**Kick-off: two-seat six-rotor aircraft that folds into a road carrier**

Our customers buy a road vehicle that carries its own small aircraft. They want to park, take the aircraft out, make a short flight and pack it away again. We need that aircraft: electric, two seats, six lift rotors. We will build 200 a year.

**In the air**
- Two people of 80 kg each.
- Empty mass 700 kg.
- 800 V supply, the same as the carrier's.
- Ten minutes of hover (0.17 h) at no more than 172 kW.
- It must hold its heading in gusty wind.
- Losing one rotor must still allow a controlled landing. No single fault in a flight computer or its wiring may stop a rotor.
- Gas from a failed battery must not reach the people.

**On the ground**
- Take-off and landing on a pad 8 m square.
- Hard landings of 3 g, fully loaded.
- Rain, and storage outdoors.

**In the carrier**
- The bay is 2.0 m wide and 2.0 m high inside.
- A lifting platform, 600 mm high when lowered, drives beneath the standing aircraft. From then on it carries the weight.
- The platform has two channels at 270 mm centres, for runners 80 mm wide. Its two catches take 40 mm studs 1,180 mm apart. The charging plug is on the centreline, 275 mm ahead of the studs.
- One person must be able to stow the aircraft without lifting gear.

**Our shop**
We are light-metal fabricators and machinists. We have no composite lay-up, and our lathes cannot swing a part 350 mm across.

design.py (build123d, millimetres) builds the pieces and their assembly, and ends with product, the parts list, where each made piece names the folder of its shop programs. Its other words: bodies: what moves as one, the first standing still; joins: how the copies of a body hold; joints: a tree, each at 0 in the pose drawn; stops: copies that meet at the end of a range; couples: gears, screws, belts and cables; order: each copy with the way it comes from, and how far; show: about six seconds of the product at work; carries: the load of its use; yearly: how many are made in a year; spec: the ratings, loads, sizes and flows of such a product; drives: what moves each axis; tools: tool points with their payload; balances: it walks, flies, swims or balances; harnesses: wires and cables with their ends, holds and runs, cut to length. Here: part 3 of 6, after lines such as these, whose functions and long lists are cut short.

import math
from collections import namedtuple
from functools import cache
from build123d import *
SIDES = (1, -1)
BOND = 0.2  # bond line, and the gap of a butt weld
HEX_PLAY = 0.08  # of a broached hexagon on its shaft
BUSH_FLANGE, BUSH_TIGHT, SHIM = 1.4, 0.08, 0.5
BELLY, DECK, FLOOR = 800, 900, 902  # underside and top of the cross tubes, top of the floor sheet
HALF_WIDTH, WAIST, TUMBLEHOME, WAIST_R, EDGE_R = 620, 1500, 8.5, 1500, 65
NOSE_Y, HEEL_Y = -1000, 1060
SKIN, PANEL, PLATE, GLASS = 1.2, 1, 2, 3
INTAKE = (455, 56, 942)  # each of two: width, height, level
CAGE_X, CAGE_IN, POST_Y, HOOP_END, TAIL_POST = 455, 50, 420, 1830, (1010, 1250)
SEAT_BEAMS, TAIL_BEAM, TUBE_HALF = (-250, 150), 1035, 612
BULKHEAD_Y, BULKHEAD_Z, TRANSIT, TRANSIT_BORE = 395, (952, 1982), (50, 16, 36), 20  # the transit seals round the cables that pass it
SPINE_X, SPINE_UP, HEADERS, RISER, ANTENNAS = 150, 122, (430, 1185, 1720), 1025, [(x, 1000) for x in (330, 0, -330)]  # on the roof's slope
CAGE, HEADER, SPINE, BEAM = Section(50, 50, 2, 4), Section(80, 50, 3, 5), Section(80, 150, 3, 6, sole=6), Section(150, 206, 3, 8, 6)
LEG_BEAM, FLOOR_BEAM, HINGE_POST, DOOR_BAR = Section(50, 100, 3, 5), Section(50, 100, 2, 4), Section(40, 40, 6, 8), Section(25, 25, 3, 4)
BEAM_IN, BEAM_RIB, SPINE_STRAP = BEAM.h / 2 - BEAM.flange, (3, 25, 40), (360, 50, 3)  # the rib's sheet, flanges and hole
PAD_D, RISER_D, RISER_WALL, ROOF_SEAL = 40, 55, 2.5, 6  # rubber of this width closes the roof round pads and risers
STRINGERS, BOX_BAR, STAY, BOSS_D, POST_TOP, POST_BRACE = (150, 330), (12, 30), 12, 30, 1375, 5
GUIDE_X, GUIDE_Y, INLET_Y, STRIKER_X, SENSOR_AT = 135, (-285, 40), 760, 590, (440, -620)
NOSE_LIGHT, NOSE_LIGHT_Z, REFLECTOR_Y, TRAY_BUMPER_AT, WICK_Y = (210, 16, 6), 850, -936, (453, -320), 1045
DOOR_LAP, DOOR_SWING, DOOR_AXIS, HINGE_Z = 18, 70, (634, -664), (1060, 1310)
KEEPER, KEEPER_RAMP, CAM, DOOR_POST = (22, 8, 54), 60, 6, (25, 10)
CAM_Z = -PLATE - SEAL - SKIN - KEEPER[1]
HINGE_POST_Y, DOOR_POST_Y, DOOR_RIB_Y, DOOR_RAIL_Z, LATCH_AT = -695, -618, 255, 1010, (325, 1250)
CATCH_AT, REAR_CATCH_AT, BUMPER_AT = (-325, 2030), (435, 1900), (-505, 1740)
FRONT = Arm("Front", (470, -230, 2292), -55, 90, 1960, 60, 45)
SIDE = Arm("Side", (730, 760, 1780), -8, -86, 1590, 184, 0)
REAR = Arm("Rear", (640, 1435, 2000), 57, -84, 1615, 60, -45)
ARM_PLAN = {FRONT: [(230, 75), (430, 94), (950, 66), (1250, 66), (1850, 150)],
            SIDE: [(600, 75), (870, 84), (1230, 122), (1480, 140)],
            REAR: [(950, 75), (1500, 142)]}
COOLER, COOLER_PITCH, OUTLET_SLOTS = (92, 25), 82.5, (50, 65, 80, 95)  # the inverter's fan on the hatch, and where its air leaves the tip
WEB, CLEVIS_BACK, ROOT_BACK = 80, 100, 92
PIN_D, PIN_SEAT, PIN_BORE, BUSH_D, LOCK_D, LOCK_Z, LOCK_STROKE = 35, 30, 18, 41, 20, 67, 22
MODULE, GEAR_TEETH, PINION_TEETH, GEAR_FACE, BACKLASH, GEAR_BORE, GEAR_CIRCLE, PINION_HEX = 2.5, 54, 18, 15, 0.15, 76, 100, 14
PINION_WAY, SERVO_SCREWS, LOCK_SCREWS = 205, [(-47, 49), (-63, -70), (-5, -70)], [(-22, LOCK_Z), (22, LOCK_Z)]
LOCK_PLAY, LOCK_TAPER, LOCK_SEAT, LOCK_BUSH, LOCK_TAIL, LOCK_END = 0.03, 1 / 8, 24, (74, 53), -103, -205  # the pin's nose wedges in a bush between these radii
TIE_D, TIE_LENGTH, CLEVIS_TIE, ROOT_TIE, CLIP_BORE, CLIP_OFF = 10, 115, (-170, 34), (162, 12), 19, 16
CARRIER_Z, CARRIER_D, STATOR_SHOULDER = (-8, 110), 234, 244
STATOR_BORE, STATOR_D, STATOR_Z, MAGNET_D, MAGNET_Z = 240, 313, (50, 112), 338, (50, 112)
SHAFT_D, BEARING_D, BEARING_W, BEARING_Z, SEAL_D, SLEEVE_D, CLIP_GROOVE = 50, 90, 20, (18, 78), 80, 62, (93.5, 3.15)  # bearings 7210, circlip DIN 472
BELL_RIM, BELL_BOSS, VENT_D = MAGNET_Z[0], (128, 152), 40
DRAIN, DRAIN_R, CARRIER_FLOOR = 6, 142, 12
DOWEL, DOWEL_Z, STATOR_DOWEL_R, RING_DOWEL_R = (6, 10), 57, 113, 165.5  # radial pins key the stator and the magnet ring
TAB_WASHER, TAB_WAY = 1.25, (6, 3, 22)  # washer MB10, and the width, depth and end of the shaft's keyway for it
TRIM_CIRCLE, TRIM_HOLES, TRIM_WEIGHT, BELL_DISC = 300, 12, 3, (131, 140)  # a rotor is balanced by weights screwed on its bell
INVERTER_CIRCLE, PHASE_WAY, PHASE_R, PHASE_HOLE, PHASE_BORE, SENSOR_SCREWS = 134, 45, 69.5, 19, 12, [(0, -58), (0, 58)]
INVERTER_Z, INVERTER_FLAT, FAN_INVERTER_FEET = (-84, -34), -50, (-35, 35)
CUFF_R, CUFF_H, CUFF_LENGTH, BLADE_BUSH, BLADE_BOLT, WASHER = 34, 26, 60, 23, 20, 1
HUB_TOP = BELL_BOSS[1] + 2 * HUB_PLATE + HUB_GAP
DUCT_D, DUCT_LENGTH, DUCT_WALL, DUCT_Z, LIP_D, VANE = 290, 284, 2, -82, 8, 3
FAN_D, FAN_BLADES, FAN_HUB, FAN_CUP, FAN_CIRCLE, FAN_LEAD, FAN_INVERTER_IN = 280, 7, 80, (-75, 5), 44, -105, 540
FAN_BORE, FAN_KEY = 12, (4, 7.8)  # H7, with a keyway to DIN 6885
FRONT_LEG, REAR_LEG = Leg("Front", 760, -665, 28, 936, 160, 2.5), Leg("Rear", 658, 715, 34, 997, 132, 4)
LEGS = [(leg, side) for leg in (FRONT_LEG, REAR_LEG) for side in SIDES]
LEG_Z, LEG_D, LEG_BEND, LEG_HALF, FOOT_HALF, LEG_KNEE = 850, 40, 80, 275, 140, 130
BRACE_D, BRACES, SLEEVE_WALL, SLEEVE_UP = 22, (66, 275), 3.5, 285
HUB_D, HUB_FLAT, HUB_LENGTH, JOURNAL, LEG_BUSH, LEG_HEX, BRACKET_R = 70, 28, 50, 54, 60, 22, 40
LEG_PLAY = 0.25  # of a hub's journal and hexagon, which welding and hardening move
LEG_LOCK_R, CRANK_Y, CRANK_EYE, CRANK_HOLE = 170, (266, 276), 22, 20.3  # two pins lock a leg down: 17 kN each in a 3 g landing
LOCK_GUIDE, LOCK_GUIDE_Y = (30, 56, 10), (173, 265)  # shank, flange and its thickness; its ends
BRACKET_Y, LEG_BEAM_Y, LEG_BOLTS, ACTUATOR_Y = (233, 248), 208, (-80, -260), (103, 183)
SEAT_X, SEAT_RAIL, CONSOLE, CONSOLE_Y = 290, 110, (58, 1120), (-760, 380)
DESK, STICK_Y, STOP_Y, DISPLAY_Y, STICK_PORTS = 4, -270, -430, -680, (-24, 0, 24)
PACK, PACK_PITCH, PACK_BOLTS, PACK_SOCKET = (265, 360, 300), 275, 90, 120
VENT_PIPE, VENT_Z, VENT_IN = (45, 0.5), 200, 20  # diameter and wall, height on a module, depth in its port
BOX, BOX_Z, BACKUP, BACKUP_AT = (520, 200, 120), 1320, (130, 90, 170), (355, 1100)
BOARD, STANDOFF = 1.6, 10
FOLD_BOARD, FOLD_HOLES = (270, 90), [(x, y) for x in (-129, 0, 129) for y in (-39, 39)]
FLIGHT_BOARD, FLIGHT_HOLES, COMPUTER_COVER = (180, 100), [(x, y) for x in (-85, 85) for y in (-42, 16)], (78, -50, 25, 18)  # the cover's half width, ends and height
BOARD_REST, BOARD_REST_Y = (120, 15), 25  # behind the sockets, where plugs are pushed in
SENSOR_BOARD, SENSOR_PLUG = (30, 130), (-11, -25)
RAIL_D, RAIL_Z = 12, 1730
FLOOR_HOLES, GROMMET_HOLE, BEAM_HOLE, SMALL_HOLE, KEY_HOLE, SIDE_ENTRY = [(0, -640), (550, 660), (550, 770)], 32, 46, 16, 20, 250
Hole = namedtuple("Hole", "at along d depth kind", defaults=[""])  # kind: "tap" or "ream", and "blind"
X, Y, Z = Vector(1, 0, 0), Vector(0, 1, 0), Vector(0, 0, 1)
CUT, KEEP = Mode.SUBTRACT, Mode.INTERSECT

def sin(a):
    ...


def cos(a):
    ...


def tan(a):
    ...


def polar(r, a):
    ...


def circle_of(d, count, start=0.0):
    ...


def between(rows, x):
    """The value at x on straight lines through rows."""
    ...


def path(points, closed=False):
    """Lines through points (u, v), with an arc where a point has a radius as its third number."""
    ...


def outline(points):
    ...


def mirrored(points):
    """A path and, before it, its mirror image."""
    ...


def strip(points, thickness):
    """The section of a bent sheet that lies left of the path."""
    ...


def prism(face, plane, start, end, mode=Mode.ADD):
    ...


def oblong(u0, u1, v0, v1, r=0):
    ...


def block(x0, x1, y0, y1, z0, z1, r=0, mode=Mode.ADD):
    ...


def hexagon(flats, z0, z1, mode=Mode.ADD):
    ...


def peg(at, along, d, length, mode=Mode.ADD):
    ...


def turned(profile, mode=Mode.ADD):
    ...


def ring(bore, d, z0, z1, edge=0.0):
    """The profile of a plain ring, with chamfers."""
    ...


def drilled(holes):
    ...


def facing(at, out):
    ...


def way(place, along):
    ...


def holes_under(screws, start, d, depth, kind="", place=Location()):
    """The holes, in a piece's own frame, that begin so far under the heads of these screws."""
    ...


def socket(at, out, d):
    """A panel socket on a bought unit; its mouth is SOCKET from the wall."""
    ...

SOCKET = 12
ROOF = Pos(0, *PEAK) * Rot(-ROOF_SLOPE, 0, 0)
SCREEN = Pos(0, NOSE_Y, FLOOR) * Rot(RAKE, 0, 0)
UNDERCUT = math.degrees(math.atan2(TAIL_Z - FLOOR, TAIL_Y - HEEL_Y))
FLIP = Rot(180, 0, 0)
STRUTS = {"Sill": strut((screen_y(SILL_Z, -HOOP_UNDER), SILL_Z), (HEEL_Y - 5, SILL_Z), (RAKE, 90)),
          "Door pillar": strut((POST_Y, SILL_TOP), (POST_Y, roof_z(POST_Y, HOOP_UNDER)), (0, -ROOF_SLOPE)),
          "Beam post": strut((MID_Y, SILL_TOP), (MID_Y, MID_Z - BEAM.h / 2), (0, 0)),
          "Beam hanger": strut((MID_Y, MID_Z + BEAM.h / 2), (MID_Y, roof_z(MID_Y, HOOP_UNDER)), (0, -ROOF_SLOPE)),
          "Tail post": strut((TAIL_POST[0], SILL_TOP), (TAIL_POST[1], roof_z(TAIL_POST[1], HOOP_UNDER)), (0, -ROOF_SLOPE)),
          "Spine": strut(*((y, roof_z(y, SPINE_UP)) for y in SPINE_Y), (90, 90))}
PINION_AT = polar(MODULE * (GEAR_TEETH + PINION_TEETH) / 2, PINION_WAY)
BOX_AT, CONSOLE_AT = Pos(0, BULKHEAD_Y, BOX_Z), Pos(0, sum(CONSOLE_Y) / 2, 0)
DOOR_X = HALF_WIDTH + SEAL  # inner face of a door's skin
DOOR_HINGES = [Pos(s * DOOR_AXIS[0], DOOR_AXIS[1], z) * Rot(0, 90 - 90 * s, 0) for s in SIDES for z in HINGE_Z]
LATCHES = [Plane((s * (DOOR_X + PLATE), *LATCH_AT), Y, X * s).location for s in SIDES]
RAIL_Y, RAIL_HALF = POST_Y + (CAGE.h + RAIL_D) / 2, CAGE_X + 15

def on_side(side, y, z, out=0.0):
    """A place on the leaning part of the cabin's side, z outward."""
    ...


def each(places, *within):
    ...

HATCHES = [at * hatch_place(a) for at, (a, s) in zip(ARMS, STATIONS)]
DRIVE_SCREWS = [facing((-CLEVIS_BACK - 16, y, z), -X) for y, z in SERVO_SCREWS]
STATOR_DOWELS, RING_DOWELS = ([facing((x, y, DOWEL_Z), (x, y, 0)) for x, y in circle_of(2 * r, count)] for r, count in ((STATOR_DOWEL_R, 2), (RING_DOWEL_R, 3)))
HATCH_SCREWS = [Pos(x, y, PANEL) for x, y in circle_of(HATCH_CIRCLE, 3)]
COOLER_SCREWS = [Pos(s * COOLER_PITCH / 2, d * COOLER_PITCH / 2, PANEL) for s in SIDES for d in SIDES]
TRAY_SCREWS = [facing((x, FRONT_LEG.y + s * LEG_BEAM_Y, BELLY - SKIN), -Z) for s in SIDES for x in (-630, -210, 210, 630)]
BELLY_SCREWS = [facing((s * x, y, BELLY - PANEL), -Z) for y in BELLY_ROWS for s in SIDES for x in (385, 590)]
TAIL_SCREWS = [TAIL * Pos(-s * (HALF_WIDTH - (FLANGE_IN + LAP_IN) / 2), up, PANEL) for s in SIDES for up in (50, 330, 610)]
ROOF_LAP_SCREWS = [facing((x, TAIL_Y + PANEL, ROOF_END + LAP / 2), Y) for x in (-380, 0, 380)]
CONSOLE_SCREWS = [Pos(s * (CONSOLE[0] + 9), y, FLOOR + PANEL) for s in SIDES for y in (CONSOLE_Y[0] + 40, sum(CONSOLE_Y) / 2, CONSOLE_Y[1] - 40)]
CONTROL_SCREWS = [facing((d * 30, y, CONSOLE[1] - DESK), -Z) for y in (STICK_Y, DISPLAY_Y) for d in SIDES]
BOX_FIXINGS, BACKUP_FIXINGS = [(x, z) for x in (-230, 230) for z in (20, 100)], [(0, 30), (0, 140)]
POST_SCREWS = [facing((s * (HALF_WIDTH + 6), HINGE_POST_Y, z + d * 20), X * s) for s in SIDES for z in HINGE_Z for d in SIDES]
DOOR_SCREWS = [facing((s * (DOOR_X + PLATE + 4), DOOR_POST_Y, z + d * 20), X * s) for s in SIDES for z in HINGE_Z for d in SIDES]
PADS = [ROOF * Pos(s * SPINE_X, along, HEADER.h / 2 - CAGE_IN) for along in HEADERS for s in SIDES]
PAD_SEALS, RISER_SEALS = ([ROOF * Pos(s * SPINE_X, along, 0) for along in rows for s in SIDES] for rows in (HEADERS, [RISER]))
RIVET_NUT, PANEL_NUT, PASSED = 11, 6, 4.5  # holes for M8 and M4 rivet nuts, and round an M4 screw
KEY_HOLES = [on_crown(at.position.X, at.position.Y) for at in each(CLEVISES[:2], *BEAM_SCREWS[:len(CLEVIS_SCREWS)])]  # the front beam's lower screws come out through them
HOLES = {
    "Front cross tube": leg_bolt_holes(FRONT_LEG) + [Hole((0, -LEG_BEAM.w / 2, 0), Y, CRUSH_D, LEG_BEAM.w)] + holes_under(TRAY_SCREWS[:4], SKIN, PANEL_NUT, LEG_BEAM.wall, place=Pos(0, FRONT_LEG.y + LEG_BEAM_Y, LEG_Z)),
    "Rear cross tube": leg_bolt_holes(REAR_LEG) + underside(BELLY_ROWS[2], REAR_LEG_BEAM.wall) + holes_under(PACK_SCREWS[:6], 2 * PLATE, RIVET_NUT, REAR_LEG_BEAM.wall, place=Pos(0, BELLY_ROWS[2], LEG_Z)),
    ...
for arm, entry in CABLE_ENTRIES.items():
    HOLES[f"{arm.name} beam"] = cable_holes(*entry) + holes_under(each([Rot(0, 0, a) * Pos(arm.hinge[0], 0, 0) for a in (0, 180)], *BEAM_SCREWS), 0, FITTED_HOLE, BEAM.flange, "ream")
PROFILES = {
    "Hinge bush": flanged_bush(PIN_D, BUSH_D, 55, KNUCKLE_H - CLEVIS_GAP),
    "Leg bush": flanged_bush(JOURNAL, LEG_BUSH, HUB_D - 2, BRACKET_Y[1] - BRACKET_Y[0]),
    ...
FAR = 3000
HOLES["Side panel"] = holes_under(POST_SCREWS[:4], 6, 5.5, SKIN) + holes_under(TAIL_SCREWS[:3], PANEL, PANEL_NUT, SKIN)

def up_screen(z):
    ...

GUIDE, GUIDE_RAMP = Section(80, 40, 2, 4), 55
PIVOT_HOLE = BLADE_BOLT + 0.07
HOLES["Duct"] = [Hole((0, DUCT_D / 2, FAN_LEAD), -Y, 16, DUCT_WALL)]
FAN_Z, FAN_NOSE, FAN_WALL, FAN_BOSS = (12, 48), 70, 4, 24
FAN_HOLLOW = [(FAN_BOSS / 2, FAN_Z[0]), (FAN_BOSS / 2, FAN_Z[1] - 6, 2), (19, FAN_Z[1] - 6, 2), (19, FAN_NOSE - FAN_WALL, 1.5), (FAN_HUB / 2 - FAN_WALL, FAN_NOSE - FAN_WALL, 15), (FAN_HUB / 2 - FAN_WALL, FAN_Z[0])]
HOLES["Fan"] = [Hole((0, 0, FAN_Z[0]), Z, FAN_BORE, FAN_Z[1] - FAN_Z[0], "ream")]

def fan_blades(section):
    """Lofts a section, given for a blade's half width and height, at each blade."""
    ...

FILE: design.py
@cache
def make_fan():
    """Flat blades, which push alike both ways; balanced on its bore, by dressing the hub's rim."""
    low, high = FAN_Z
    with BuildPart() as part:
        turned([(0, low), *FAN_HOLLOW, (FAN_HUB / 2, low), (FAN_HUB / 2, FAN_NOSE, 20), (14, FAN_NOSE), (14, high), (0, high)])
        fan_blades(lambda w, h: [(-w, 0), (w, h), (w, h + FAN_WALL), (-w, FAN_WALL)])
        peg((0, 0, 0), Z, FAN_D, 100, KEEP)
        drilled(HOLES["Fan"])
        block(0, FAN_KEY[1], -FAN_KEY[0] / 2, FAN_KEY[0] / 2, low, high, mode=CUT)
    return part.part


# ---------------------------------------------------------------- legs

def leg_line(leg):
    """The tube's centre line, across the loop and down the leg."""
    return mirrored([(FOOT_HALF, -leg.length, LEG_BEND), (LEG_HALF, -LEG_KNEE, LEG_BEND), (LEG_HALF, -HUB_FLAT)])


def leg_half(leg, down):
    return between([(0, LEG_HALF), (LEG_KNEE, LEG_HALF), (leg.length, FOOT_HALF)], down)


def bent_tube(points, d, wall):
    line = Plane.YZ * path(points)
    with BuildPart() as part:
        with BuildSketch(Plane(line @ 0, X, line % 0)):
            Circle(d / 2)
            Circle(d / 2 - wall, mode=CUT)
        sweep(path=line)
    return part.part


@cache
def make_front_leg():
    return bent_tube(leg_line(FRONT_LEG), LEG_D, FRONT_LEG.wall)


@cache
def make_rear_leg():
    return bent_tube(leg_line(REAR_LEG), LEG_D, REAR_LEG.wall)


def foot_sleeve(leg):
    down = leg.length - SLEEVE_UP
    return bent_tube(mirrored([(FOOT_HALF, -leg.length, LEG_BEND), (leg_half(leg, down), -down)]), LEG_D + 2 * SLEEVE_WALL, SLEEVE_WALL - 0.05)


@cache
def make_front_foot_sleeve():
    return foot_sleeve(FRONT_LEG)


@cache
def make_rear_foot_sleeve():
    return foot_sleeve(REAR_LEG)


BRACE_WALL = 1.5


def brace_ends(leg, down):
    """Half the length of a rung, and the angle of its ends."""
    lean = math.degrees(math.atan(leg_half(leg, down) - leg_half(leg, down + 1)))
    return leg_half(leg, down) - LEG_D / 2 / cos(lean), lean


RUNGS = {"Top rung": brace_ends(FRONT_LEG, BRACES[0]), "Front rung": brace_ends(FRONT_LEG, BRACES[1]), "Rear rung": brace_ends(REAR_LEG, BRACES[1])}


def rung(name):
    half, lean = RUNGS[name]
    with BuildPart() as part:
        turned(ring(BRACE_D - 2 * BRACE_WALL, BRACE_D, -LEG_HALF, LEG_HALF))
        slant = BRACE_D * tan(lean)
        prism(outline([(-BRACE_D, slant - half), (BRACE_D, -slant - half), (BRACE_D, half + slant), (-BRACE_D, half - slant)]), Plane.YZ, -BRACE_D, BRACE_D, KEEP)
    return part.part


@cache
def make_top_rung():
    return rung("Top rung")


@cache
def make_front_rung():
    return rung("Front rung")


@cache
def make_rear_rung():
    return rung("Rear rung")


@cache
def make_leg_hub():
    with BuildPart() as part:
        turned(PROFILES["Leg hub"])
        hexagon(LEG_HEX + LEG_PLAY, -HUB_LENGTH, HUB_LENGTH, CUT)
        block(HUB_FLAT, HUB_D, -HUB_D, HUB_D, 0, HUB_LENGTH, mode=CUT)
    return part.part


@cache
def make_leg_crank():
    """Sits on a hub and points inboard. A lock pin through its eye takes the ground's moment past the actuator."""
    (x, y), tip = polar(HUB_D / 2, 60), LEG_LOCK_R + CRANK_EYE
    half = (CRANK_Y[1] - CRANK_Y[0]) / 2
    with BuildPart() as part:
        prism(outline([(x, -y - 2), (tip, 1 - CRANK_EYE, CRANK_EYE - 2), (tip, CRANK_EYE - 1, CRANK_EYE - 2), (x, y + 2)]), Plane.XY, -half, half)
        peg((0, 0, -half), Z, HUB_D + BOND, 2 * half, CUT)
        drilled(HOLES["Leg crank"])
    return part.part


@cache
def make_leg_shaft():
    half = LEG_HALF + HUB_LENGTH / 2
    with BuildPart() as part:
        hexagon(LEG_HEX, -half, half)
        drilled(HOLES["Leg shaft"])
    return part.part


@cache
def make_shaft_cap():
    with BuildPart() as part:
        turned(ring(8.5, HUB_D - 4, 0, 3))
    return part.part


@cache
def make_leg_bracket():
    thick, r = BRACKET_Y[1] - BRACKET_Y[0], BRACKET_R
    with BuildPart() as part:
        prism(outline([(r, -r, r), (r, r, r), (-110, r, 200), (-280, 18, 14), (-280, -18, 14), (-110, -r, 200)]), Plane.XY, 0, thick)
        drilled([Hole((0, 0, thick), -Z, LEG_BUSH, thick), Hole((-LEG_LOCK_R, 0, thick), -Z, LOCK_GUIDE[0], thick)] + [Hole((x, 0, thick), -Z, 12.5, thick) for x in LEG_BOLTS])
    return part.part


@cache
def make_leg_tab():
    """The lug above a rear foot."""
    with BuildPart() as part:
        prism(outline([(-18, 0), (18, 0), (18, 42, 16), (-18, 42, 16)]), Plane.XY, -2, 2)
        drilled([Hole((0, 24, 2), -Z, 14, 4)])
    return part.part


# ---------------------------------------------------------------- cockpit, batteries and boards

@cache
def make_console_side():
    (half, top), end = CONSOLE, (CONSOLE_Y[1] - CONSOLE_Y[0]) / 2
    with BuildPart() as part:
        prism(strip([(half - 16, top - DESK), (half, top - DESK, 3), (half, FLOOR + PANEL, 2), (half + 20, FLOOR + PANEL)], -PANEL), Plane.XZ, -end, end)
        drilled(holes_under(CONSOLE_SCREWS[:3], 0, PASSED, PANEL, place=CONSOLE_AT))
    return part.part


@cache
def make_console_top():
    half, top = CONSOLE
    with BuildPart() as part:
        block(-half, half, *CONSOLE_Y, top - DESK, top, 1)
        drilled(holes_under(CONTROL_SCREWS, 0, 5.5, DESK) + [Hole((0, y, top), -Z, 22.5, DESK) for y in (STOP_Y, DISPLAY_Y)] + [Hole((0, STICK_Y + y, top), -Z, 14, DESK) for y in STICK_PORTS])
    return part.part


@cache
def make_console_end():
    """Keeps the console square under the pilot's hand; the cables pass through its arch."""
    half, top = CONSOLE
    with BuildPart() as part:
        prism(outline(mirrored([(half, top, 2), (half, FLOOR + PANEL), (35, FLOOR + PANEL), (35, FLOOR + 60, 20)])), Plane.XZ, -PLATE / 2, PLATE / 2)
    return part.part


@cache
def make_battery_cover():
    width, length, height = PACK
    half = length / 2 + 0.5
    with BuildPart() as part:
        prism(strip(mirrored([(half, height, 3), (half, 0, 5), (LEG_BEAM_Y + 20, 0)]), PLATE), Plane.YZ, -width / 2, width / 2)
        prism(strip(mirrored([(width / 2 + 2, height, 2), (width / 2 + 2, height - 25)]), PLATE), Plane.XZ, -80, 80)  # tabs that hold the module sideways
        block(-91, 91, PACK_SOCKET - 31, PACK_SOCKET + 31, height - 1, FAR, 11, CUT)
        peg((0, 0, VENT_Z), Y, VENT_PIPE[0] + 5, length, CUT)
        drilled([Hole((d * PACK_BOLTS, s * LEG_BEAM_Y, PLATE), -Z, 9, PLATE) for s in SIDES for d in SIDES])
    return part.part


VENT_ENDS = (PACK[1] / 2 - VENT_IN, HEEL_Y + VENT_Z / tan(UNDERCUT) + 15 - REAR_LEG.y)


@cache
def make_vent_pipe():
    """Leads what a module's burst disc lets go out through the tail."""
    d, wall = VENT_PIPE
    with BuildPart() as part:
        turned(ring(d - 2 * wall, d, VENT_ENDS[0], VENT_ENDS[1] + d))
        split(bisect_by=Plane((0, 0, VENT_ENDS[1]), X, (0, cos(UNDERCUT), -sin(UNDERCUT))))
    return part.part


@cache
def make_computer_cover():
    """Screens a flight computer, and keeps drips and tools off it; the sockets stay outside."""
    half, low, high, height = COMPUTER_COVER
    with BuildPart() as part:
        prism(strip(mirrored([(half, height, 1), (half, 0, 2), (FLIGHT_BOARD[0] / 2 + 1, 0)]), PANEL), Plane.XZ, 2 - high, -low - 2)
        prism(strip([(low, 3), (low, height, 1), (high, height, 1), (high, 3)], PANEL), Plane.YZ, 2 - half, half - 2)
        drilled([Hole((x, y, PANEL), -Z, 3.4, PANEL) for x, y in FLIGHT_HOLES])
    return part.part


def bare_board(size, holes):
    with BuildPart() as part:
        with BuildSketch():
            Rectangle(*size)
            with Locations(*holes):
                Circle(1.6, mode=CUT)
        extrude(amount=BOARD)
    return part.part


@cache
def make_flight_computer():
    return bare_board(FLIGHT_BOARD, FLIGHT_HOLES)


@cache
def make_fold_controller():
    return bare_board(FOLD_BOARD, FOLD_HOLES)


@cache
def make_angle_sensor():
    return bare_board(SENSOR_BOARD, SENSOR_SCREWS)


# ---------------------------------------------------------------- bought units

def plain_ring(*sizes):
    with BuildPart() as part:
        turned(ring(*sizes))
    return part.part


@cache
def make_stator():
    """Wound core of 24 teeth; its leads leave a tab that reaches over the carrier's wall."""
    low, high = STATOR_Z
    with BuildPart() as part:
        turned(ring(STATOR_BORE, STATOR_D, low, high))
        with BuildSketch(Plane.XY.offset(low - 8)):
            with PolarLocations(139, 24):
                Rectangle(26, 27)
        extrude(amount=high - low + 16)
        prism(oblong(80, 130, -13, 13), Plane.XY.rotated((0, 0, PHASE_WAY)), high + 1, high + 8)
        block(-STATOR_BORE / 2 - 3.5, STATOR_BORE / 2 + 3.5, -DOWEL[0] / 2 - 0.05, DOWEL[0] / 2 + 0.05, low, high, mode=CUT)
    return part.part


@cache
def make_magnet_ring():
    with BuildPart() as part:
        turned(ring(STATOR_D + 3, MAGNET_D - 0.1, *MAGNET_Z, 0.5))
        for at in RING_DOWELS:
            peg(at.position, way(at, Z), DOWEL[0] + 0.2, DOWEL[1], CUT)
    return part.part


@cache
def make_motor_dowel():
    (d, length), edge = DOWEL, 0.6
    with BuildPart() as part:
        peg((0, 0, 0), Z, d, length)
        chamfer(part.edges().filter_by(GeomType.CIRCLE), edge)
    return part.part


@cache
def make_trim_weight():
    return plain_ring(5.3, 20, 0, TRIM_WEIGHT)


@cache
def make_bearing_inner_ring():
    return plain_ring(SHAFT_D, 69.9, 0, BEARING_W, 1)


@cache
def make_bearing_outer_ring():
    return plain_ring(70, BEARING_D, 0, BEARING_W, 1)


@cache
def make_bearing_circlip():
    with BuildPart() as part:
        turned(ring(78, CLIP_GROOVE[0] - 0.05, BEARING_Z[0] - 3, BEARING_Z[0]))
        block(0, BEARING_D, -8, 8, 0, BEARING_Z[0], mode=CUT)
    return part.part


@cache
def make_shaft_seal():
    return plain_ring(SLEEVE_D, SEAL_D, CARRIER_Z[1] - 10, CARRIER_Z[1], 0.5)


def slotted_nut(thread, d, face, height):
    with BuildPart() as part:
        turned([(thread / 2, 0), (face / 2, 0), (d / 2, 2), (d / 2, height), (thread / 2, height)])
        with PolarLocations(d / 2, 4):
            Box(5, 6, 3 * height, mode=CUT)
    return part.part


@cache
def make_shaft_nut():
    return slotted_nut(SHAFT_D, 70, 61, 11)  # KM10


@cache
def make_tab_washer():
    """One tab lies in the shaft's keyway, and one is bent into a slot of the nut."""
    half = TAB_WAY[0] / 2 - 0.1
    face = [(SHAFT_D / 2 + 0.05, 0), (30.5, 0), (37, 2.7)]
    with BuildPart() as part:
        turned(face + [(r, z + TAB_WASHER) for r, z in face[::-1]])
        with PolarLocations(36, 13):
            Box(10, 8, 10, mode=CUT)
        block(SHAFT_D / 2 - 2.5, 34, -half, half, 0, TAB_WASHER)
        block(34 - TAB_WASHER, 34, -half, half, 0, 6)
    return part.part


@cache
def make_pin_nut():
    return slotted_nut(PIN_SEAT, 45, 38, 7)  # KM6


INVERTER_PORTS = {"dc": (0, -59, 44), "lane 1": (39, -73, 14), "lane 2": (39, -46, 14), "aux": (-39, -73, 18), "fan": (-34, -40, 8), "fan bus": (-45, -53, 8)}
SENSOR_PORT = (-40, 14, -26)


@cache
def make_inverter():
    low, high = INVERTER_Z
    with BuildPart() as part:
        peg((0, 0, low - 12), Z, 150, high - low + 12)
        block(-FAR, INVERTER_FLAT, -FAR, FAR, -FAR, 0, mode=CUT)
        with Locations(*[(0, 12 * k, low - 6) for k in range(-5, 6)]):
            Box(160, 8, 12, mode=CUT)  # cooling fins
        for x, y in circle_of(INVERTER_CIRCLE, 3):
            peg((x, y, high), Z, 12, CARRIER_Z[0] - high)
            peg((x, y, low), Z, 5.5, -low, CUT)
            peg((x, y, low), -Z, 14, 12, CUT)
        for y, z, d in INVERTER_PORTS.values():
            socket((INVERTER_FLAT, y, z), -X, d)
        block(SENSOR_PORT[0] - 7, SENSOR_PORT[0] + 7, SENSOR_PORT[1], SENSOR_PORT[1] + 8, high, SENSOR_PORT[2] + 4)
    return part.part


SERVO_END, SERVO_Z, SERVO_PORTS = -205, -8, (-20, 4)
SERVO_FLANGE = [(y, z, 6) for y, z in ((-70, -78), (3, -78), (3, -20), (-32, -20), (-32, 57), (-70, 57))]  # its three feet stand round the pinion


@cache
def make_fold_servo():
    x, y = PINION_AT
    with BuildPart() as part:
        block(-110, -57, y - 25, y + 25, -34, 18, 8)
        prism(outline(SERVO_FLANGE), Plane.YZ, -CLEVIS_BACK - 16, -CLEVIS_BACK - 9)
        peg((-105, y, SERVO_Z), -X, 48, -105 - SERVO_END)
        for z in SERVO_PORTS:
            socket((SERVO_END, y, z), -X, 14)
        for u, v in SERVO_SCREWS:
            peg((-CLEVIS_BACK, u, v), -X, 14, 10)
        drilled(holes_under(DRIVE_SCREWS, 0, 6.6, 16))
        peg((x, y, -34), Z, 20.1, 20, CUT)
    return part.part


@cache
def make_fold_servo_shaft():
    with BuildPart() as part:
        turned([(0, -4), (6, -4), (6, -1.15), (4.5, -1.15), (4.5, 0), (0, 0)])
        hexagon(PINION_HEX, 0, GEAR_FACE)
        peg((0, 0, GEAR_FACE), Z, 20, 21.9)
    return part.part


@cache
def make_pinion_clip():
    with BuildPart() as part:
        turned(ring(9, 18.5, 0, 1.1))
        block(0, 10, -3.8, 3.8, 0, 2, mode=CUT)
    return part.part


@cache
def make_lock_actuator():
    """Along z from the clevis's web. The rod's collar stops at both ends of its chamber."""
    with BuildPart() as part:
        block(-14, 14, -28, 28, 0, 4, 6)
        peg((0, 0, 0), Z, 32, -LOCK_END - CLEVIS_BACK)
        turned([(0, 0), (10.5, 0), (10.5, 27), (5.05, 27), (5.05, 40), (8.05, 40), (8.05, 50 + LOCK_STROKE), (0, 50 + LOCK_STROKE)], CUT)
        drilled([Hole((0, y, 4), -Z, 4.5, 4) for y, z in LOCK_SCREWS])
    return part.part


@cache
def make_lock_rod():
    with BuildPart() as part:
        turned([(0, -7), (3, -7), (3, 3), (5, 3), (5, 40), (8, 40), (8, 50), (0, 50)])
    return part.part


@cache
def make_lock_blank():
    """Stops the two seats of a root that belong to the other arms."""
    return plain_ring(0, LOCK_SEAT, -LOCK_BUSH[0], -LOCK_BUSH[1])


@cache
def make_fan_motor():
    with BuildPart() as part:
        turned([(0, -88), (35, -88, 10), (35, 0), (13.95, 0), (13.95, 3), (10.05, 3), (10.05, -20), (0, -20)])
        for x, y in circle_of(FAN_CIRCLE, 3):
            peg((x, y, 0), -Z, 5, 10, CUT)
    return part.part


@cache
def make_fan_motor_shaft():
    with BuildPart() as part:
        peg((0, 0, -19.9), Z, 20, 19.9 + FAN_Z[0])
        peg((0, 0, FAN_Z[0]), Z, FAN_BORE - 0.01, FAN_Z[1] - FAN_Z[0] - 2)
        block(0, FAN_KEY[1] - 0.3, 0.01 - FAN_KEY[0] / 2, FAN_KEY[0] / 2 - 0.01, FAN_Z[0] + 4, FAN_Z[1] - 7)
        peg((0, 0, FAN_Z[1] - 2), Z, 10, 16)
    return part.part


FAN_PORTS = {"in": (-22, 22, 18), "out": (22, 22, 18), "bus": (0, 11, 8), "lamp": (0, 31, 8)}


@cache
def make_fan_inverter():
    with BuildPart() as part:
        block(-48, 48, -36, 36, 0, 46, 6)
        with Locations(*[(0, 10 * k, 46) for k in range(-2, 3)]):
            Box(120, 6, 16, mode=CUT)
        for y, z, d in FAN_PORTS.values():
            socket((48, y, z), X, d)
        for x in FAN_INVERTER_FEET:
            peg((x, 0, 0), Z, 5, 13, CUT)
    return part.part


ACTUATOR_PORTS = {"supply": (-64, -23), "locks": (-64, 23)}


@cache
def make_leg_actuator():
    near, far = ACTUATOR_Y
    with BuildPart() as part:
        prism(oblong(-135, 0, -36, 36, 8), Plane.XZ, -far, -near)
        peg((0, near, 0), Y, 2 * BRACKET_R, far - near)
        peg((0, near, 0), Y, 36.1, far - near, CUT)
        for x, z in ACTUATOR_PORTS.values():
            socket((x, near, z), -Y, 14)
        drilled([Hole((LEG_BOLTS[0], near, 0), Y, 12.5, far - near)])
    return part.part


@cache
def make_leg_actuator_output():
    with BuildPart() as part:
        peg((0, 0, ACTUATOR_Y[0] - 2), Z, 36, ACTUATOR_Y[1] - ACTUATOR_Y[0] + 4)
        for z, s in zip(ACTUATOR_Y, (-1, 1)):
            peg((0, 0, z + 0.05 * s), Z * s, 44, 4)
        hexagon(LEG_HEX + HEX_PLAY, 0, LEG_HALF, CUT)
    return part.part


@cache
def make_battery_module():
    width, length, height = PACK
    with BuildPart() as part:
        prism(oblong(-length / 2, length / 2, 0, height, 8), Plane.YZ, -width / 2, width / 2)
        block(-90.5, 90.5, PACK_SOCKET - 30.5, PACK_SOCKET + 30.5, height, height + 4, 11)
        block(-84, -48, PACK_SOCKET - 24, PACK_SOCKET + 24, height, height + 30, 6)  # the service plug
        peg((0, length / 2, VENT_Z), -Y, VENT_PIPE[0] + BOND, VENT_IN, CUT)
        socket((0, PACK_SOCKET, height + 4), Z, 44)
        socket((65, PACK_SOCKET, height + 4), Z, 14)
    return part.part

# Sockets of the distribution box: place on its wall, the way out, diameter
BOX_PORTS = {**{f"arm {k}": ((s * x, 160, BOX[2]), Z, 44) for k, (x, s) in enumerate((x, s) for x in (75, 225, 150) for s in SIDES)},
             **{f"pack {k}": ((x, BOX[1], 70), Y, 44) for k, x in enumerate((175, 0, -215))},
             **{f"monitor {k}": ((x, BOX[1], 70), Y, 14) for k, x in enumerate((240, 65, -150))},
             **{f"computer {k}": ((x, 90, BOX[2]), Z, 14) for k, x in enumerate((230, 170, -230))}, "pilot": ((-190, 70, 0), -Z, 14),
             "upper": ((0, 170, BOX[2]), Z, 18), "lower": ((0, 60, 0), -Z, 18), "stop": ((-45, 60, 0), -Z, 14),
             "charge": ((190, 70, 0), -Z, 44), "backup": ((BOX[0] / 2, 45, 80), X, 16), "earth": ((-BOX[0] / 2, 25, 60), -X, 12)}


@cache
def make_distribution_box():
    with BuildPart() as part:
        prism(oblong(-BOX[0] / 2, BOX[0] / 2, 0, BOX[2], 8), Plane.XZ, -BOX[1], 0)
        for port in BOX_PORTS.values():
            socket(*port)
        for x, z in BOX_FIXINGS:
            peg((x, 0, z), Y, 6, 14, CUT)
    return part.part


@cache
def make_backup_battery():
    with BuildPart() as part:
        block(-BACKUP[0] / 2, BACKUP[0] / 2, 0, BACKUP[1], 0, BACKUP[2], 6)
        socket((25, 45, BACKUP[2]), Z, 16)
        for x, z in BACKUP_FIXINGS:
            peg((x, 0, z), Y, 6, 14, CUT)
    return part.part


@cache
def make_charge_inlet():
    with BuildPart() as part:
        block(-55, 55, -95, 95, -8, 0, 20)
        block(-41.5, 41.5, -81.5, 81.5, 0, 25, 12)
        block(-28, 28, -81.5, 81.5, 0, 80, 12)
        block(-28, 18, -60, 60, -8, 20, 16, CUT)
        for y in (-32, 0, 32):
            peg((-5, y, 0), Z, 14, 20)
        for y in (-52, -16, 16, 52):  # pilot, proximity and data, which part first
            peg((-5, y, 8), Z, 3, 12)
        socket((28, 0, 50), X, 44)
        socket((-28, 0, 50), -X, 14)
    return part.part


@cache
def make_seat():
    """Origin on the floor, in the aircraft's y."""
    front, rear = SEAT_BEAMS
    with BuildPart() as part:
        prism(outline([(-300, 95, 25), (250, 70, 50), (352, 660, 30), (275, 675, 30), (165, 165, 50), (-300, 195, 45)]), Plane.YZ, -165, 165)
        for s in SIDES:
            prism(outline([(-280, 100, 25), (245, 75, 50), (340, 600, 25), (225, 590, 45), (100, 230, 70), (-280, 240, 60)]), Plane.YZ, s * 190 - 25, s * 190 + 25)
        prism(outline([(290, 650), (345, 650), (368, 880, 28), (285, 880, 35)]), Plane.YZ, -110, 110)
        fillet([e for e in part.edges() if min(abs(v.X) for v in e.vertices()) > 214], 18)
        for s in SIDES:
            x = s * SEAT_RAIL
            block(x - 16, x + 16, front - 20, rear + 20, 0, 6, 6)
            prism(outline([(front + 40, 6), (rear - 40, 6), (rear, 110), (front + 20, 110)]), Plane.YZ, x - 4, x + 4)
            prism(outline([(272, 672), (160, 200), (0, 181), (0, 170), (200, 170), (300, 660)]), Plane.YZ, s * 70 - 22, s * 70 + 22)  # harness straps
            drilled([Hole((x, y, 6), -Z, 9, 6) for y in SEAT_BEAMS])
    return part.part


def console_foot(ports, d):
    block(-45, 45, -45, 45, 0, 16, 12)
    for y in ports:
        socket((0, y, 0), -Z, d)
    for x in (-30, 30):
        peg((x, 0, 0), Z, 5, 14, CUT)


@cache
def make_control_stick():
    with BuildPart() as part:
        console_foot(STICK_PORTS, 8)
        turned([(0, 16), (36, 16), (12, 55), (12, 70), (20, 80, 10), (17, 140, 40), (26, 185, 16), (0, 185)])
    return part.part


@cache
def make_display():
    with BuildPart() as part:
        console_foot([0], 14)
        block(-30, 30, -12, 12, 16, 130, 8)
        prism(oblong(-180, 180, -110, 110, 12), Plane(Pos(0, -10, 190) * Rot(-70, 0, 0)), -24, 0)
    return part.part


@cache
def make_stop_button():
    with BuildPart() as part:
        turned([(0, -40), (7, -40), (7, -28), (11, -28), (11, 0), (15, 0), (15, 14), (20, 14), (20, 28, 8), (0, 28)])
        turned([(14, 0), (30, 0), (32, 36), (29.5, 36), (28, 2), (14, 2)])  # the guard stands above the button
    return part.part


def puck(d, height, neck, depth):
    """A sensor or lamp that is bonded on a skin, with its socket through it."""
    with BuildPart() as part:
        turned([(0, -depth), (neck / 2, -depth), (neck / 2, 0), (d / 2, 0), (d / 2, height, 0.6 * height), (0, height)])
    return part.part


@cache
def make_gnss_antenna():
    return puck(90, 24, 16, SOCKET)


SENSOR_DEPTH = 60


@cache
def make_radar_altimeter():
    return puck(80, 8, 45, SENSOR_DEPTH)


@cache
def make_landing_camera():
    return puck(70, 14, 45, SENSOR_DEPTH)


@cache
def make_beacon():
    return puck(30, 10, 12, SOCKET)


HOLES["Front beam"].append(Hole((0, -BEAM.w / 2, 35), Y, 12.5, BEAM.wall))


@cache
def make_navigation_light():
    """Its foot is hollowed to the arm's tip."""
    tip = ARM_PLAN[SIDE][-1][1]
    with BuildPart() as part:
        turned([(0, -5), (30, -5), (27, 30), (12, 52), (8, 85, 6), (0, 85)])
        peg((0, -50, -tip), Y, 2 * tip + BOND, 100, CUT)
        peg((0, 0, -8), Z, 10, 10)
    return part.part


@cache
def make_stow_bumper():
    with BuildPart() as part:
        turned([(0, 0), (24, 0), (22, 52, 14), (0, 52)])
    return part.part


@cache
def make_tip_buffer():
    with BuildPart() as part:
        turned([(0, 0), (11, 0), (10, 25, 6), (0, 25)])
    return part.part


@cache
def make_top_buffer():
    with BuildPart() as part:
        prism(outline([(-34, 0), (56, 0), (48, 22, 10), (-22, 36, 14)]), Plane.XZ, -15, 15)
    return part.part


@cache
def make_nose_light():
    length, height, thick = NOSE_LIGHT
    with BuildPart() as part:
        with BuildSketch():
            SlotOverall(length, height)
        extrude(amount=thick)
        fillet(part.edges().group_by(Axis.Z)[-1], thick / 2)
        socket((0, 0, 0), -Z, 10)
    return part.part


@cache
def make_docking_reflector():
    with BuildPart() as part:
        block(-37.5, 37.5, -15, 15, 0, 5, 6)
    return part.part


@cache
def make_static_wick():
    with BuildPart() as part:
        turned([(0, 0), (12, 0), (12, 3), (4, 6), (2.5, 72), (0, 72)])
    return part.part


@cache
def make_hinge_leaf():
    y = HINGE_POST_Y - DOOR_AXIS[1]
    with BuildPart() as part:
        block(-14, -8, y - 12, 0, -30, 30)
        for z in (-30, 15.2):
            peg((0, 0, z), Z, 12, 14.8)
            block(-10, 0, -6, 0, z, z + 14.8)
        peg((0, 0, -30), Z, 6, 60)
        drilled([Hole((-8, y, z), -X, 5.5, 6) for z in (-20, 20)])
    return part.part


@cache
def make_hinge_strap():
    """Its tang lies down on the leaf when the door is wide open."""
    y = DOOR_POST_Y - DOOR_AXIS[1]
    with BuildPart() as part:
        block(-9, -5, 10, y + 12, -30, 30)
        prism(outline([(-9, 12), (-5, 0), (4, 3), (-5, 20)]), Plane.XY, -15, 15)
        peg((0, 0, -15), Z, 12, 30)
        prism(outline([(-8, -20), (-3, -20), (2, 0), (-4, 0), (-8, -12)]), Plane.XY.rotated((0, 0, DOOR_SWING)), -15, 15)
        peg((0, 0, -15), Z, 6.1, 30, CUT)
        drilled([Hole((-5, y, z), -X, 5.5, 4) for z in (-20, 20)])
    return part.part


@cache
def make_latch_body():
    with BuildPart() as part:
        turned([(6.05, -13.5), (10, -13.5), (10, 0), (15, 0), (14, 4), (6.05, 4)])
    return part.part


@cache
def make_latch_handle():
    with BuildPart() as part:
        block(-160, 14, -11, 11, 4.1, 14, 10)
        peg((0, 0, CAM_Z), Z, 12, 20)
        block(-4, 4, -4, 4, CAM_Z - CAM + 0.2, CAM_Z)
        peg((0, 0, CAM_Z - CAM), Z, 5, 15, CUT)
    return part.part


@cache
def make_cam_washer():
    return plain_ring(5.3, 15, 0, 1.2)


@cache
def make_hinge_shim():
    """Chosen at assembly, to leave 0.1 of end play and bring the lock's holes level."""
    return plain_ring(PIN_D + 0.1, 45, 0, SHIM)


@cache
def make_cooling_fan():
    size, thick = COOLER
    with BuildPart() as part:  # its impeller is left undrawn
        with BuildSketch():
            RectangleRounded(size, size, 5)
            Circle(size / 2 - 2, mode=CUT)
            Circle(18)
            Rectangle(size, 3)
            Rectangle(3, size)
        extrude(amount=-thick)
        drilled(holes_under(COOLER_SCREWS, PANEL, 3.8, thick))
    return part.part


@cache
def make_sill_plug():
    inner = CAGE.w / 2 - CAGE.wall
    with BuildPart() as part:
        block(-CAGE.w / 2, CAGE.w / 2, -CAGE.h / 2, CAGE.h / 2, 0, 3, CAGE.r)
        block(-inner, inner, -inner, inner, -14, 0, CAGE.r - CAGE.wall)
        block(2 - inner, inner - 2, 2 - inner, inner - 2, -14, 0, mode=CUT)
    return part.part


@cache
def make_cable_clip():
    """On a post along z, with a hinged ring round the bundle, which runs along x."""
    with BuildPart() as part:
        peg((0, 0, -7), Z, TIE_D + 5, 14)
        peg((-5, -CLIP_OFF, 0), X, CLIP_BORE + 4, 10)
        peg((0, 0, -7), Z, TIE_D, 14, CUT)
        peg((-5, -CLIP_OFF, 0), X, CLIP_BORE, 10, CUT)
    return part.part


@cache
def make_cable_mount():
    """A foot to bond, with a hinged ring round the bundle, which runs along x."""
    with BuildPart() as part:
        block(-14, 14, -2, 0, -14, 14)
        block(-5, 5, -CLIP_OFF, 0, -4, 4)
        peg((-5, -CLIP_OFF, 0), X, CLIP_BORE + 4, 10)
        peg((-5, -CLIP_OFF, 0), X, CLIP_BORE, 10, CUT)
    return part.part


def grommet(bore, hole, wall):
    r = hole / 2
    with BuildPart() as part:
        turned([(bore / 2, -2), (r + 1.5, -2), (r + 1.5, 0), (r, 0), (r, wall), (r + 1.5, wall), (r + 1.5, wall + 2), (bore / 2, wall + 2)])
    return part.part


@cache
def make_grommet():
    return grommet(26, GROMMET_HOLE, PLATE)


@cache
def make_beam_grommet():
    return grommet(40, BEAM_HOLE, BEAM.wall)


@cache
def make_spine_grommet():
    return grommet(40, BEAM_HOLE, SPINE.sole)


@cache
def make_duct_grommet():
    return grommet(12, SMALL_HOLE, DUCT_WALL)


@cache
def make_phase_grommet():
    """Grips the sleeved leads, on a neck that stands above the carrier's drains."""
    wall = CARRIER_FLOOR - CARRIER_Z[0]
    with BuildPart() as part:
        add(grommet(PHASE_BORE, PHASE_HOLE, wall))
        turned(ring(PHASE_BORE, PHASE_BORE + 4, wall, wall + 12))
    return part.part


@cache
def make_pad_seal():
    return grommet(PAD_D - 1, PAD_D + 2 * ROOF_SEAL, SKIN)


@cache
def make_riser_seal():
    return grommet(RISER_D - 1, RISER_D + 2 * ROOF_SEAL, SKIN)  # inside the riser, sealant is packed round the cables


@cache
def make_cable_transit():
    width, length, height = TRANSIT
    with BuildPart() as part:
        block(-width / 2, width / 2, -length / 2, length / 2, 0, height)
        peg((0, -length / 2, height / 2), Y, TRANSIT_BORE, length, CUT)
    return part.part


@cache
def make_board_rest():
    with BuildPart() as part:
        with BuildSketch():
            Rectangle(*BOARD_REST)
        extrude(amount=PLATE - STANDOFF)
    return part.part


@cache
def make_roof_plug():
    r = KEY_HOLE / 2
    with BuildPart() as part:
        turned([(0, -2), (r + 2, -2), (r + 2, 0), (r + 0.3, 0), (r + 0.3, 4), (r - 1, 7), (0, 7)])
    return part.part


def rivet_nut(d, hole):
    with BuildPart() as part:
        turned([(d / 2, -2 * d), (hole / 2, -2 * d), (hole / 2, 0), (hole / 2 + 2, 0), (hole / 2 + 2, 1.5), (d / 2, 1.5)])
    return part.part


@cache
def make_rivet_nut():
    return rivet_nut(8, RIVET_NUT)


@cache
def make_panel_nut():
    return plain_ring(4, PANEL_NUT, -9, 0)  # its small head sinks flush


@cache
def make_earth_stud():
    return plain_ring(0, 6, 0, 16)


@cache
def make_blade_bush():
    return plain_ring(PIVOT_HOLE, BLADE_BUSH, 0.5 - CUFF_H / 2, CUFF_H / 2 - 0.5, 0.4)


@cache
def make_sensor_magnet():
    return plain_ring(0, 6, 0, 3)


@cache
def make_standoff():
    return plain_ring(3, 4.2, 0, STANDOFF)


BOLT_LENGTH, SPLIT_PIN, CASTLE = 74, (4, 19), (30, 16, 22)  # the split pin's hole and its height in the nut; nut DIN 935: flats, hexagon, height


@cache
def make_blade_bolt():
    r = BLADE_BOLT / 2
    with BuildPart() as part:
        hexagon(CASTLE[0], 0, 9)
        turned([(0, -BOLT_LENGTH), (r - 1, -BOLT_LENGTH), (r, 1 - BOLT_LENGTH), (r, 0), (0, 0)])
        peg((0, -r, BELL_BOSS[1] - HUB_TOP - SPLIT_PIN[1]), Y, SPLIT_PIN[0], BLADE_BOLT, CUT)
    return part.part


@cache
def make_split_pin():
    """Half-round wire along z, with its eye at one end and its legs opened at the other."""
    r, half = SPLIT_PIN[0] / 2 - 0.15, 0.46 * CASTLE[0] + 1
    leg = [(8, half + 8), (0.05, half + 2, r + 0.5), (0.05, -half), (2, -half - 4), (2, -half - 7, 1.5)]
    with BuildPart() as part:
        prism(strip(leg + [(-p[0], *p[1:]) for p in leg[::-1]], r), Plane.XZ, -r, r)
        turned(ring(2 * r, 4 * r, -half, half), CUT)
    return part.part


HEADS = {"ISO4762": {3: (5.5, 3, 2.5), 4: (7, 4, 3), 5: (8.5, 5, 4), 6: (10, 6, 5), 8: (13, 8, 6), 10: (16, 10, 8), 12: (18, 12, 10)},
         "ISO7380": {4: (7.6, 2.2, 2.5), 5: (9.5, 2.75, 3), 6: (10.5, 3.3, 4), 8: (14, 4.4, 5), 10: (17.5, 5.5, 6)}, "TAPPING": {4.8: (9.1, 4, 3)}}  # diameter, height, key
# Every screw in metal that has no locking nut goes in with medium thread locker
SCREWS = {"Beam screw": "ISO7380 M10x20", "Trim screw": "ISO7380 M5x12", "Tongue screw": "ISO7380 M8x16", "Gear screw": "ISO4762 M8x30", "Shroud screw": "ISO7380 M4x8", "Servo screw": "ISO4762 M6x30", "Lock screw": "ISO4762 M4x12",
          "Motor screw": "ISO4762 M10x30", "Inverter screw": "ISO4762 M5x90", "Hub screw": "ISO4762 M10x65", "Cap screw": "ISO7380 M6x12", "Sensor screw": "ISO4762 M3x8",
          "Hatch screw": "ISO7380 M4x12", "Panel screw": "ISO7380 M4x12", "Cooler screw": "TAPPING 4.8x13", "Fan screw": "ISO7380 M5x12", "Hinge screw": "ISO7380 M5x16", "Unit screw": "ISO7380 M5x12", "Cam screw": "ISO7380 M5x12",
          "Leg bolt": "ISO4762 M12x80", "Actuator bolt": "ISO4762 M12x160", "Shaft screw": "ISO7380 M8x16", "Roof bolt": "ISO4762 M12x80", "Floor screw": "ISO4762 M8x20",
          "Box screw": "ISO7380 M6x25", "Backup screw": "ISO7380 M6x12", "Board screw": "ISO4762 M3x8"}


@cache
def make_screw(name):
    kind, size = SCREWS[name].split()
    d, length = map(float, size.lstrip("M").split("x"))
    head, high, key = HEADS[kind][d]
    tip = [(0.1 * d, -length), (d / 2, 0.8 * d - length)] if kind == "TAPPING" else [(d / 2 - 0.4, -length), (d / 2, 0.4 - length)]
    crown = [(head / 2, 0.9 * high), (0.45 * head, high)] if kind == "ISO4762" else [(head / 2, 0.2 * high), (0.42 * head, 0.65 * high), (0.27 * head, high)]
    with BuildPart() as part:
        turned([(0, -length), *tip, (d / 2, 0), (head / 2, 0), *crown, (0, high)])
        hexagon(key, 0.45 * high, high, CUT)
    return part.part


def nut(d, flats, height, collar=0.0):
    with BuildPart() as part:
        hexagon(flats, 0, height)
        peg((0, 0, 0), Z, 0.92 * flats, height + collar)
        peg((0, 0, 0), Z, d, height + collar, CUT)
    return part.part


@cache
def make_lock_nut():
    return nut(12, 18, 10.8, 3.6)


@cache
def make_blade_nut():
    flats, plain, height = CASTLE
    with BuildPart() as part:
        add(nut(BLADE_BOLT, flats, plain, height - plain))
        with Locations((0, 0, height)), PolarLocations(0, 3, 30):
            Box(2 * flats, SPLIT_PIN[0] + 0.5, 2 * (height - plain), mode=CUT)
    return part.part


@cache
def make_latch_nut():
    return nut(20, 27, 6)


@cache
def make_button_nut():
    return nut(22, 28, 6)


@cache
def make_fan_nut():
    return nut(10, 16, 8.4, 3)


@cache
def make_earth_nut():
    return nut(6, 10, 5.2, 1.8)


# ---------------------------------------------------------------- where every copy stands

HERE = [Location()]
ALONG_X = Plane((0, 0, 0), -Z, X).location
LOCK_DRIVE = Plane((-CLEVIS_BACK, 0, LOCK_Z), Z, -X).location
ACROSS_LEG = Plane((0, 0, 0), -X, Y).location
BLADE_HANDS, BLADE_PIECES = {1: "Anticlockwise", -1: "Clockwise"}, ("blade", "upper skin", "lower skin", "core")


def both(place, x):
    return [Pos(s * x, 0, 0) * place for s in SIDES]


def both_turned(x, y, z):
    return [Pos(s * x, y, z) * Rot(0, 0, 90 - 90 * s) for s in SIDES]


def leg_tab(side):
    down = REAR_LEG.length - SLEEVE_UP - 22
    lean = RUNGS["Rear rung"][1]
    return Rot(0, 0, 90 + 90 * side) * Pos(0, leg_half(REAR_LEG, down), -down) * Rot(-lean, 0, 0) * Rot(0, 0, 45 * side) * Pos(0, LEG_D / 2, 0) * Rot(0, 90, 0)


PLACES = {
    # frame
    "Front cross tube": [Pos(0, FRONT_LEG.y + s * LEG_BEAM_Y, LEG_Z) for s in SIDES],
    "Rear cross tube": [Pos(0, REAR_LEG.y + s * LEG_BEAM_Y, LEG_Z) for s in SIDES],
    "Seat beam": [Pos(0, y, LEG_Z) for y in SEAT_BEAMS],
    "Tail beam": [Pos(0, TAIL_BEAM, LEG_Z)],
    **{name: both(member.place, SPINE_X if name == "Spine" else CAGE_X) for name, member in STRUTS.items()},
    "Roof hoop": both(Location(), CAGE_X),
    "Roof header": [ROOF * Pos(0, along, -CAGE_IN) for along in HEADERS],
    **{f"{a.name} beam": [Pos(0, *a.hinge[1:])] for a in (FRONT, SIDE, REAR)},
    "Spine flange": [at for a, s in ((FRONT, 1), (REAR, -1)) for at in both(Plane((0, a.hinge[1] + s * BEAM.w / 2, a.hinge[2]), X, Y * s).location, SPINE_X)],
    "Beam rib": [Plane((s * (SPINE_X - SPINE.w / 2), *a.hinge[1:]), Y, X * -s).location for a in (FRONT, REAR) for s in SIDES],
    "Spine strap": [at * Plane((s * (SPINE.w + SPINE_STRAP[2]) / 2, 0, SPINE_UP - (SPINE.h - SPINE_STRAP[1]) / 2 + SPINE.r), Y, X * s).location for at in RISER_SEALS for s in SIDES],
    "Floor stringer": [at for x in STRINGERS for at in both(Plane((0, FRONT_LEG.y, DECK - DOOR_BAR.h / 2), X, Y).location, x)],
    "Striker boss": both(Pos(0, TAIL_BEAM, BELLY), STRIKER_X),
    "Box bar": [Pos(0, BULKHEAD_Y - PLATE - BOX_BAR[0] / 2, BOX_Z + z) for x, z in BOX_FIXINGS[:2]],
    "Catch stay": both_turned(0, CATCH_AT[0], 0),
    "Rear catch stay": both_turned(0, REAR_CATCH_AT[0], 0),
    "Post brace": [Pos(0, 0, POST_TOP + POST_BRACE / 2) * Rot(0, 90 - 90 * s, 0) for s in SIDES],
    "Sill plug": both(STRUTS["Sill"].place * Pos(0, 0, STRUTS["Sill"].length), CAGE_X),
    "Roof pad": PADS,
    "Roof bolt": each(PADS, facing((0, 0, -HEADER.h), -Z)),
    "Cable riser": both(ROOF * Pos(0, RISER, HEADER.h / 2 - CAGE_IN), SPINE_X),
    "Crush sleeve": each(PADS, Pos(0, 0, -HEADER.h / 2)) + [facing((s * (leg.x + x), leg.y + d * LEG_BEAM_Y, LEG_Z), Y) for leg, d in LEGS for s in SIDES for x in LEG_BOLTS]
    + [facing((0, FRONT_LEG.y + d * LEG_BEAM_Y, LEG_Z), Y) for d in SIDES],  # the last two line a cable's way
    "Cable rail": [Pos(0, RAIL_Y, RAIL_Z) * ALONG_X],
    "Hinge post": both_turned(HALF_WIDTH - SKIN - HINGE_POST.w / 2, HINGE_POST_Y, FLOOR),
    # skin
    **{name: HERE for name in ("Right side panel", "Left side panel", "Roof", "Windscreen", "Tail panel", "Centre floor", "Bulkhead", "Bulkhead head", "Bulkhead skirt", "Cross member", "Keel panel", "Right belly panel", "Left belly panel", "Console top")},
    "Console side": each([CONSOLE_AT], Location(), Rot(0, 0, 180)),
    "Console end": [Pos(0, y - s * PLATE / 2, 0) for y, s in zip(CONSOLE_Y, SIDES)],
    "Side floor": [Pos(0, 0, DECK + PLATE / 2) * Rot(0, 90 - 90 * s, 0) for s in SIDES],
    "Nose panel": [SCREEN * Pos(0, 1, -SKIN)],
    "Intake filter": [SCREEN * Pos(0, 1 + up_screen(INTAKE[2]), -SKIN - 10)],
    "Docking guide": both(Plane((0, 0, BELLY - SKIN - GUIDE.h / 2), X, Y).location, GUIDE_X),
    "Docking striker": both(Pos(0, TAIL_BEAM, BELLY), STRIKER_X),
    "Roof plug": each(KEY_HOLES, FLIP),
    "Pad seal": each(PAD_SEALS, Pos(0, 0, -SKIN)),
    "Riser seal": each(RISER_SEALS, Pos(0, 0, -SKIN)),
    "Cable transit": [Pos(0, BULKHEAD_Y - 1.5 * PLATE, FLOOR)],
    "Nose light": [Plane((0, NOSE_Y - SKIN - 0.5, NOSE_LIGHT_Z), X, -Y).location],
    "Docking reflector": [Pos(0, REFLECTOR_Y, BELLY - SKIN) * FLIP],
    "Static wick": [Pos(0, WICK_Y, BELLY - SKIN) * FLIP],
    "Stow catch": [on_side(s, *CATCH_AT) * Plane.YZ.location for s in SIDES],
    "Rear catch": [on_side(s, *REAR_CATCH_AT) * Plane.YZ.location for s in SIDES],
    "Panel screw": TRAY_SCREWS + BELLY_SCREWS + TAIL_SCREWS + ROOF_LAP_SCREWS + CONSOLE_SCREWS,
    "Panel nut": each(TRAY_SCREWS, Pos(0, 0, -SKIN)) + each(BELLY_SCREWS + TAIL_SCREWS + ROOF_LAP_SCREWS + CONSOLE_SCREWS + each(HATCHES, *HATCH_SCREWS), Pos(0, 0, -PANEL)),
    # doors
    **{f"{hand} {name}": HERE for name in ("door", "window", "door seal") for hand in ("Right", "Left")},
    "Door post": both_turned(DOOR_X - DOOR_BAR.w / 2, DOOR_POST_Y, DOOR_RAIL_Z),
    "Door rail": both(Plane((0, 0, DOOR_RAIL_Z + DOOR_BAR.h / 2), X, Y).location, DOOR_X - DOOR_BAR.w / 2),
    "Door rib": both_turned(0, DOOR_RIB_Y, 0),
    "Hinge leaf": DOOR_HINGES,
    "Hinge strap": DOOR_HINGES,
    "Hinge screw": POST_SCREWS + DOOR_SCREWS,
    **{name: LATCHES for name in ("Latch body", "Latch handle", "Latch cam")},
    "Latch nut": each(LATCHES, Pos(0, 0, -PLATE) * FLIP),
    "Cam washer": each(LATCHES, Pos(0, 0, CAM_Z - CAM) * FLIP),
    "Cam screw": each(LATCHES, Pos(0, 0, CAM_Z - CAM - 1.2) * FLIP),
    "Latch keeper": each(LATCHES, Pos(53, 0, CAM_Z + KEEPER[1] / 2) * Rot(-90, 0, 0)),
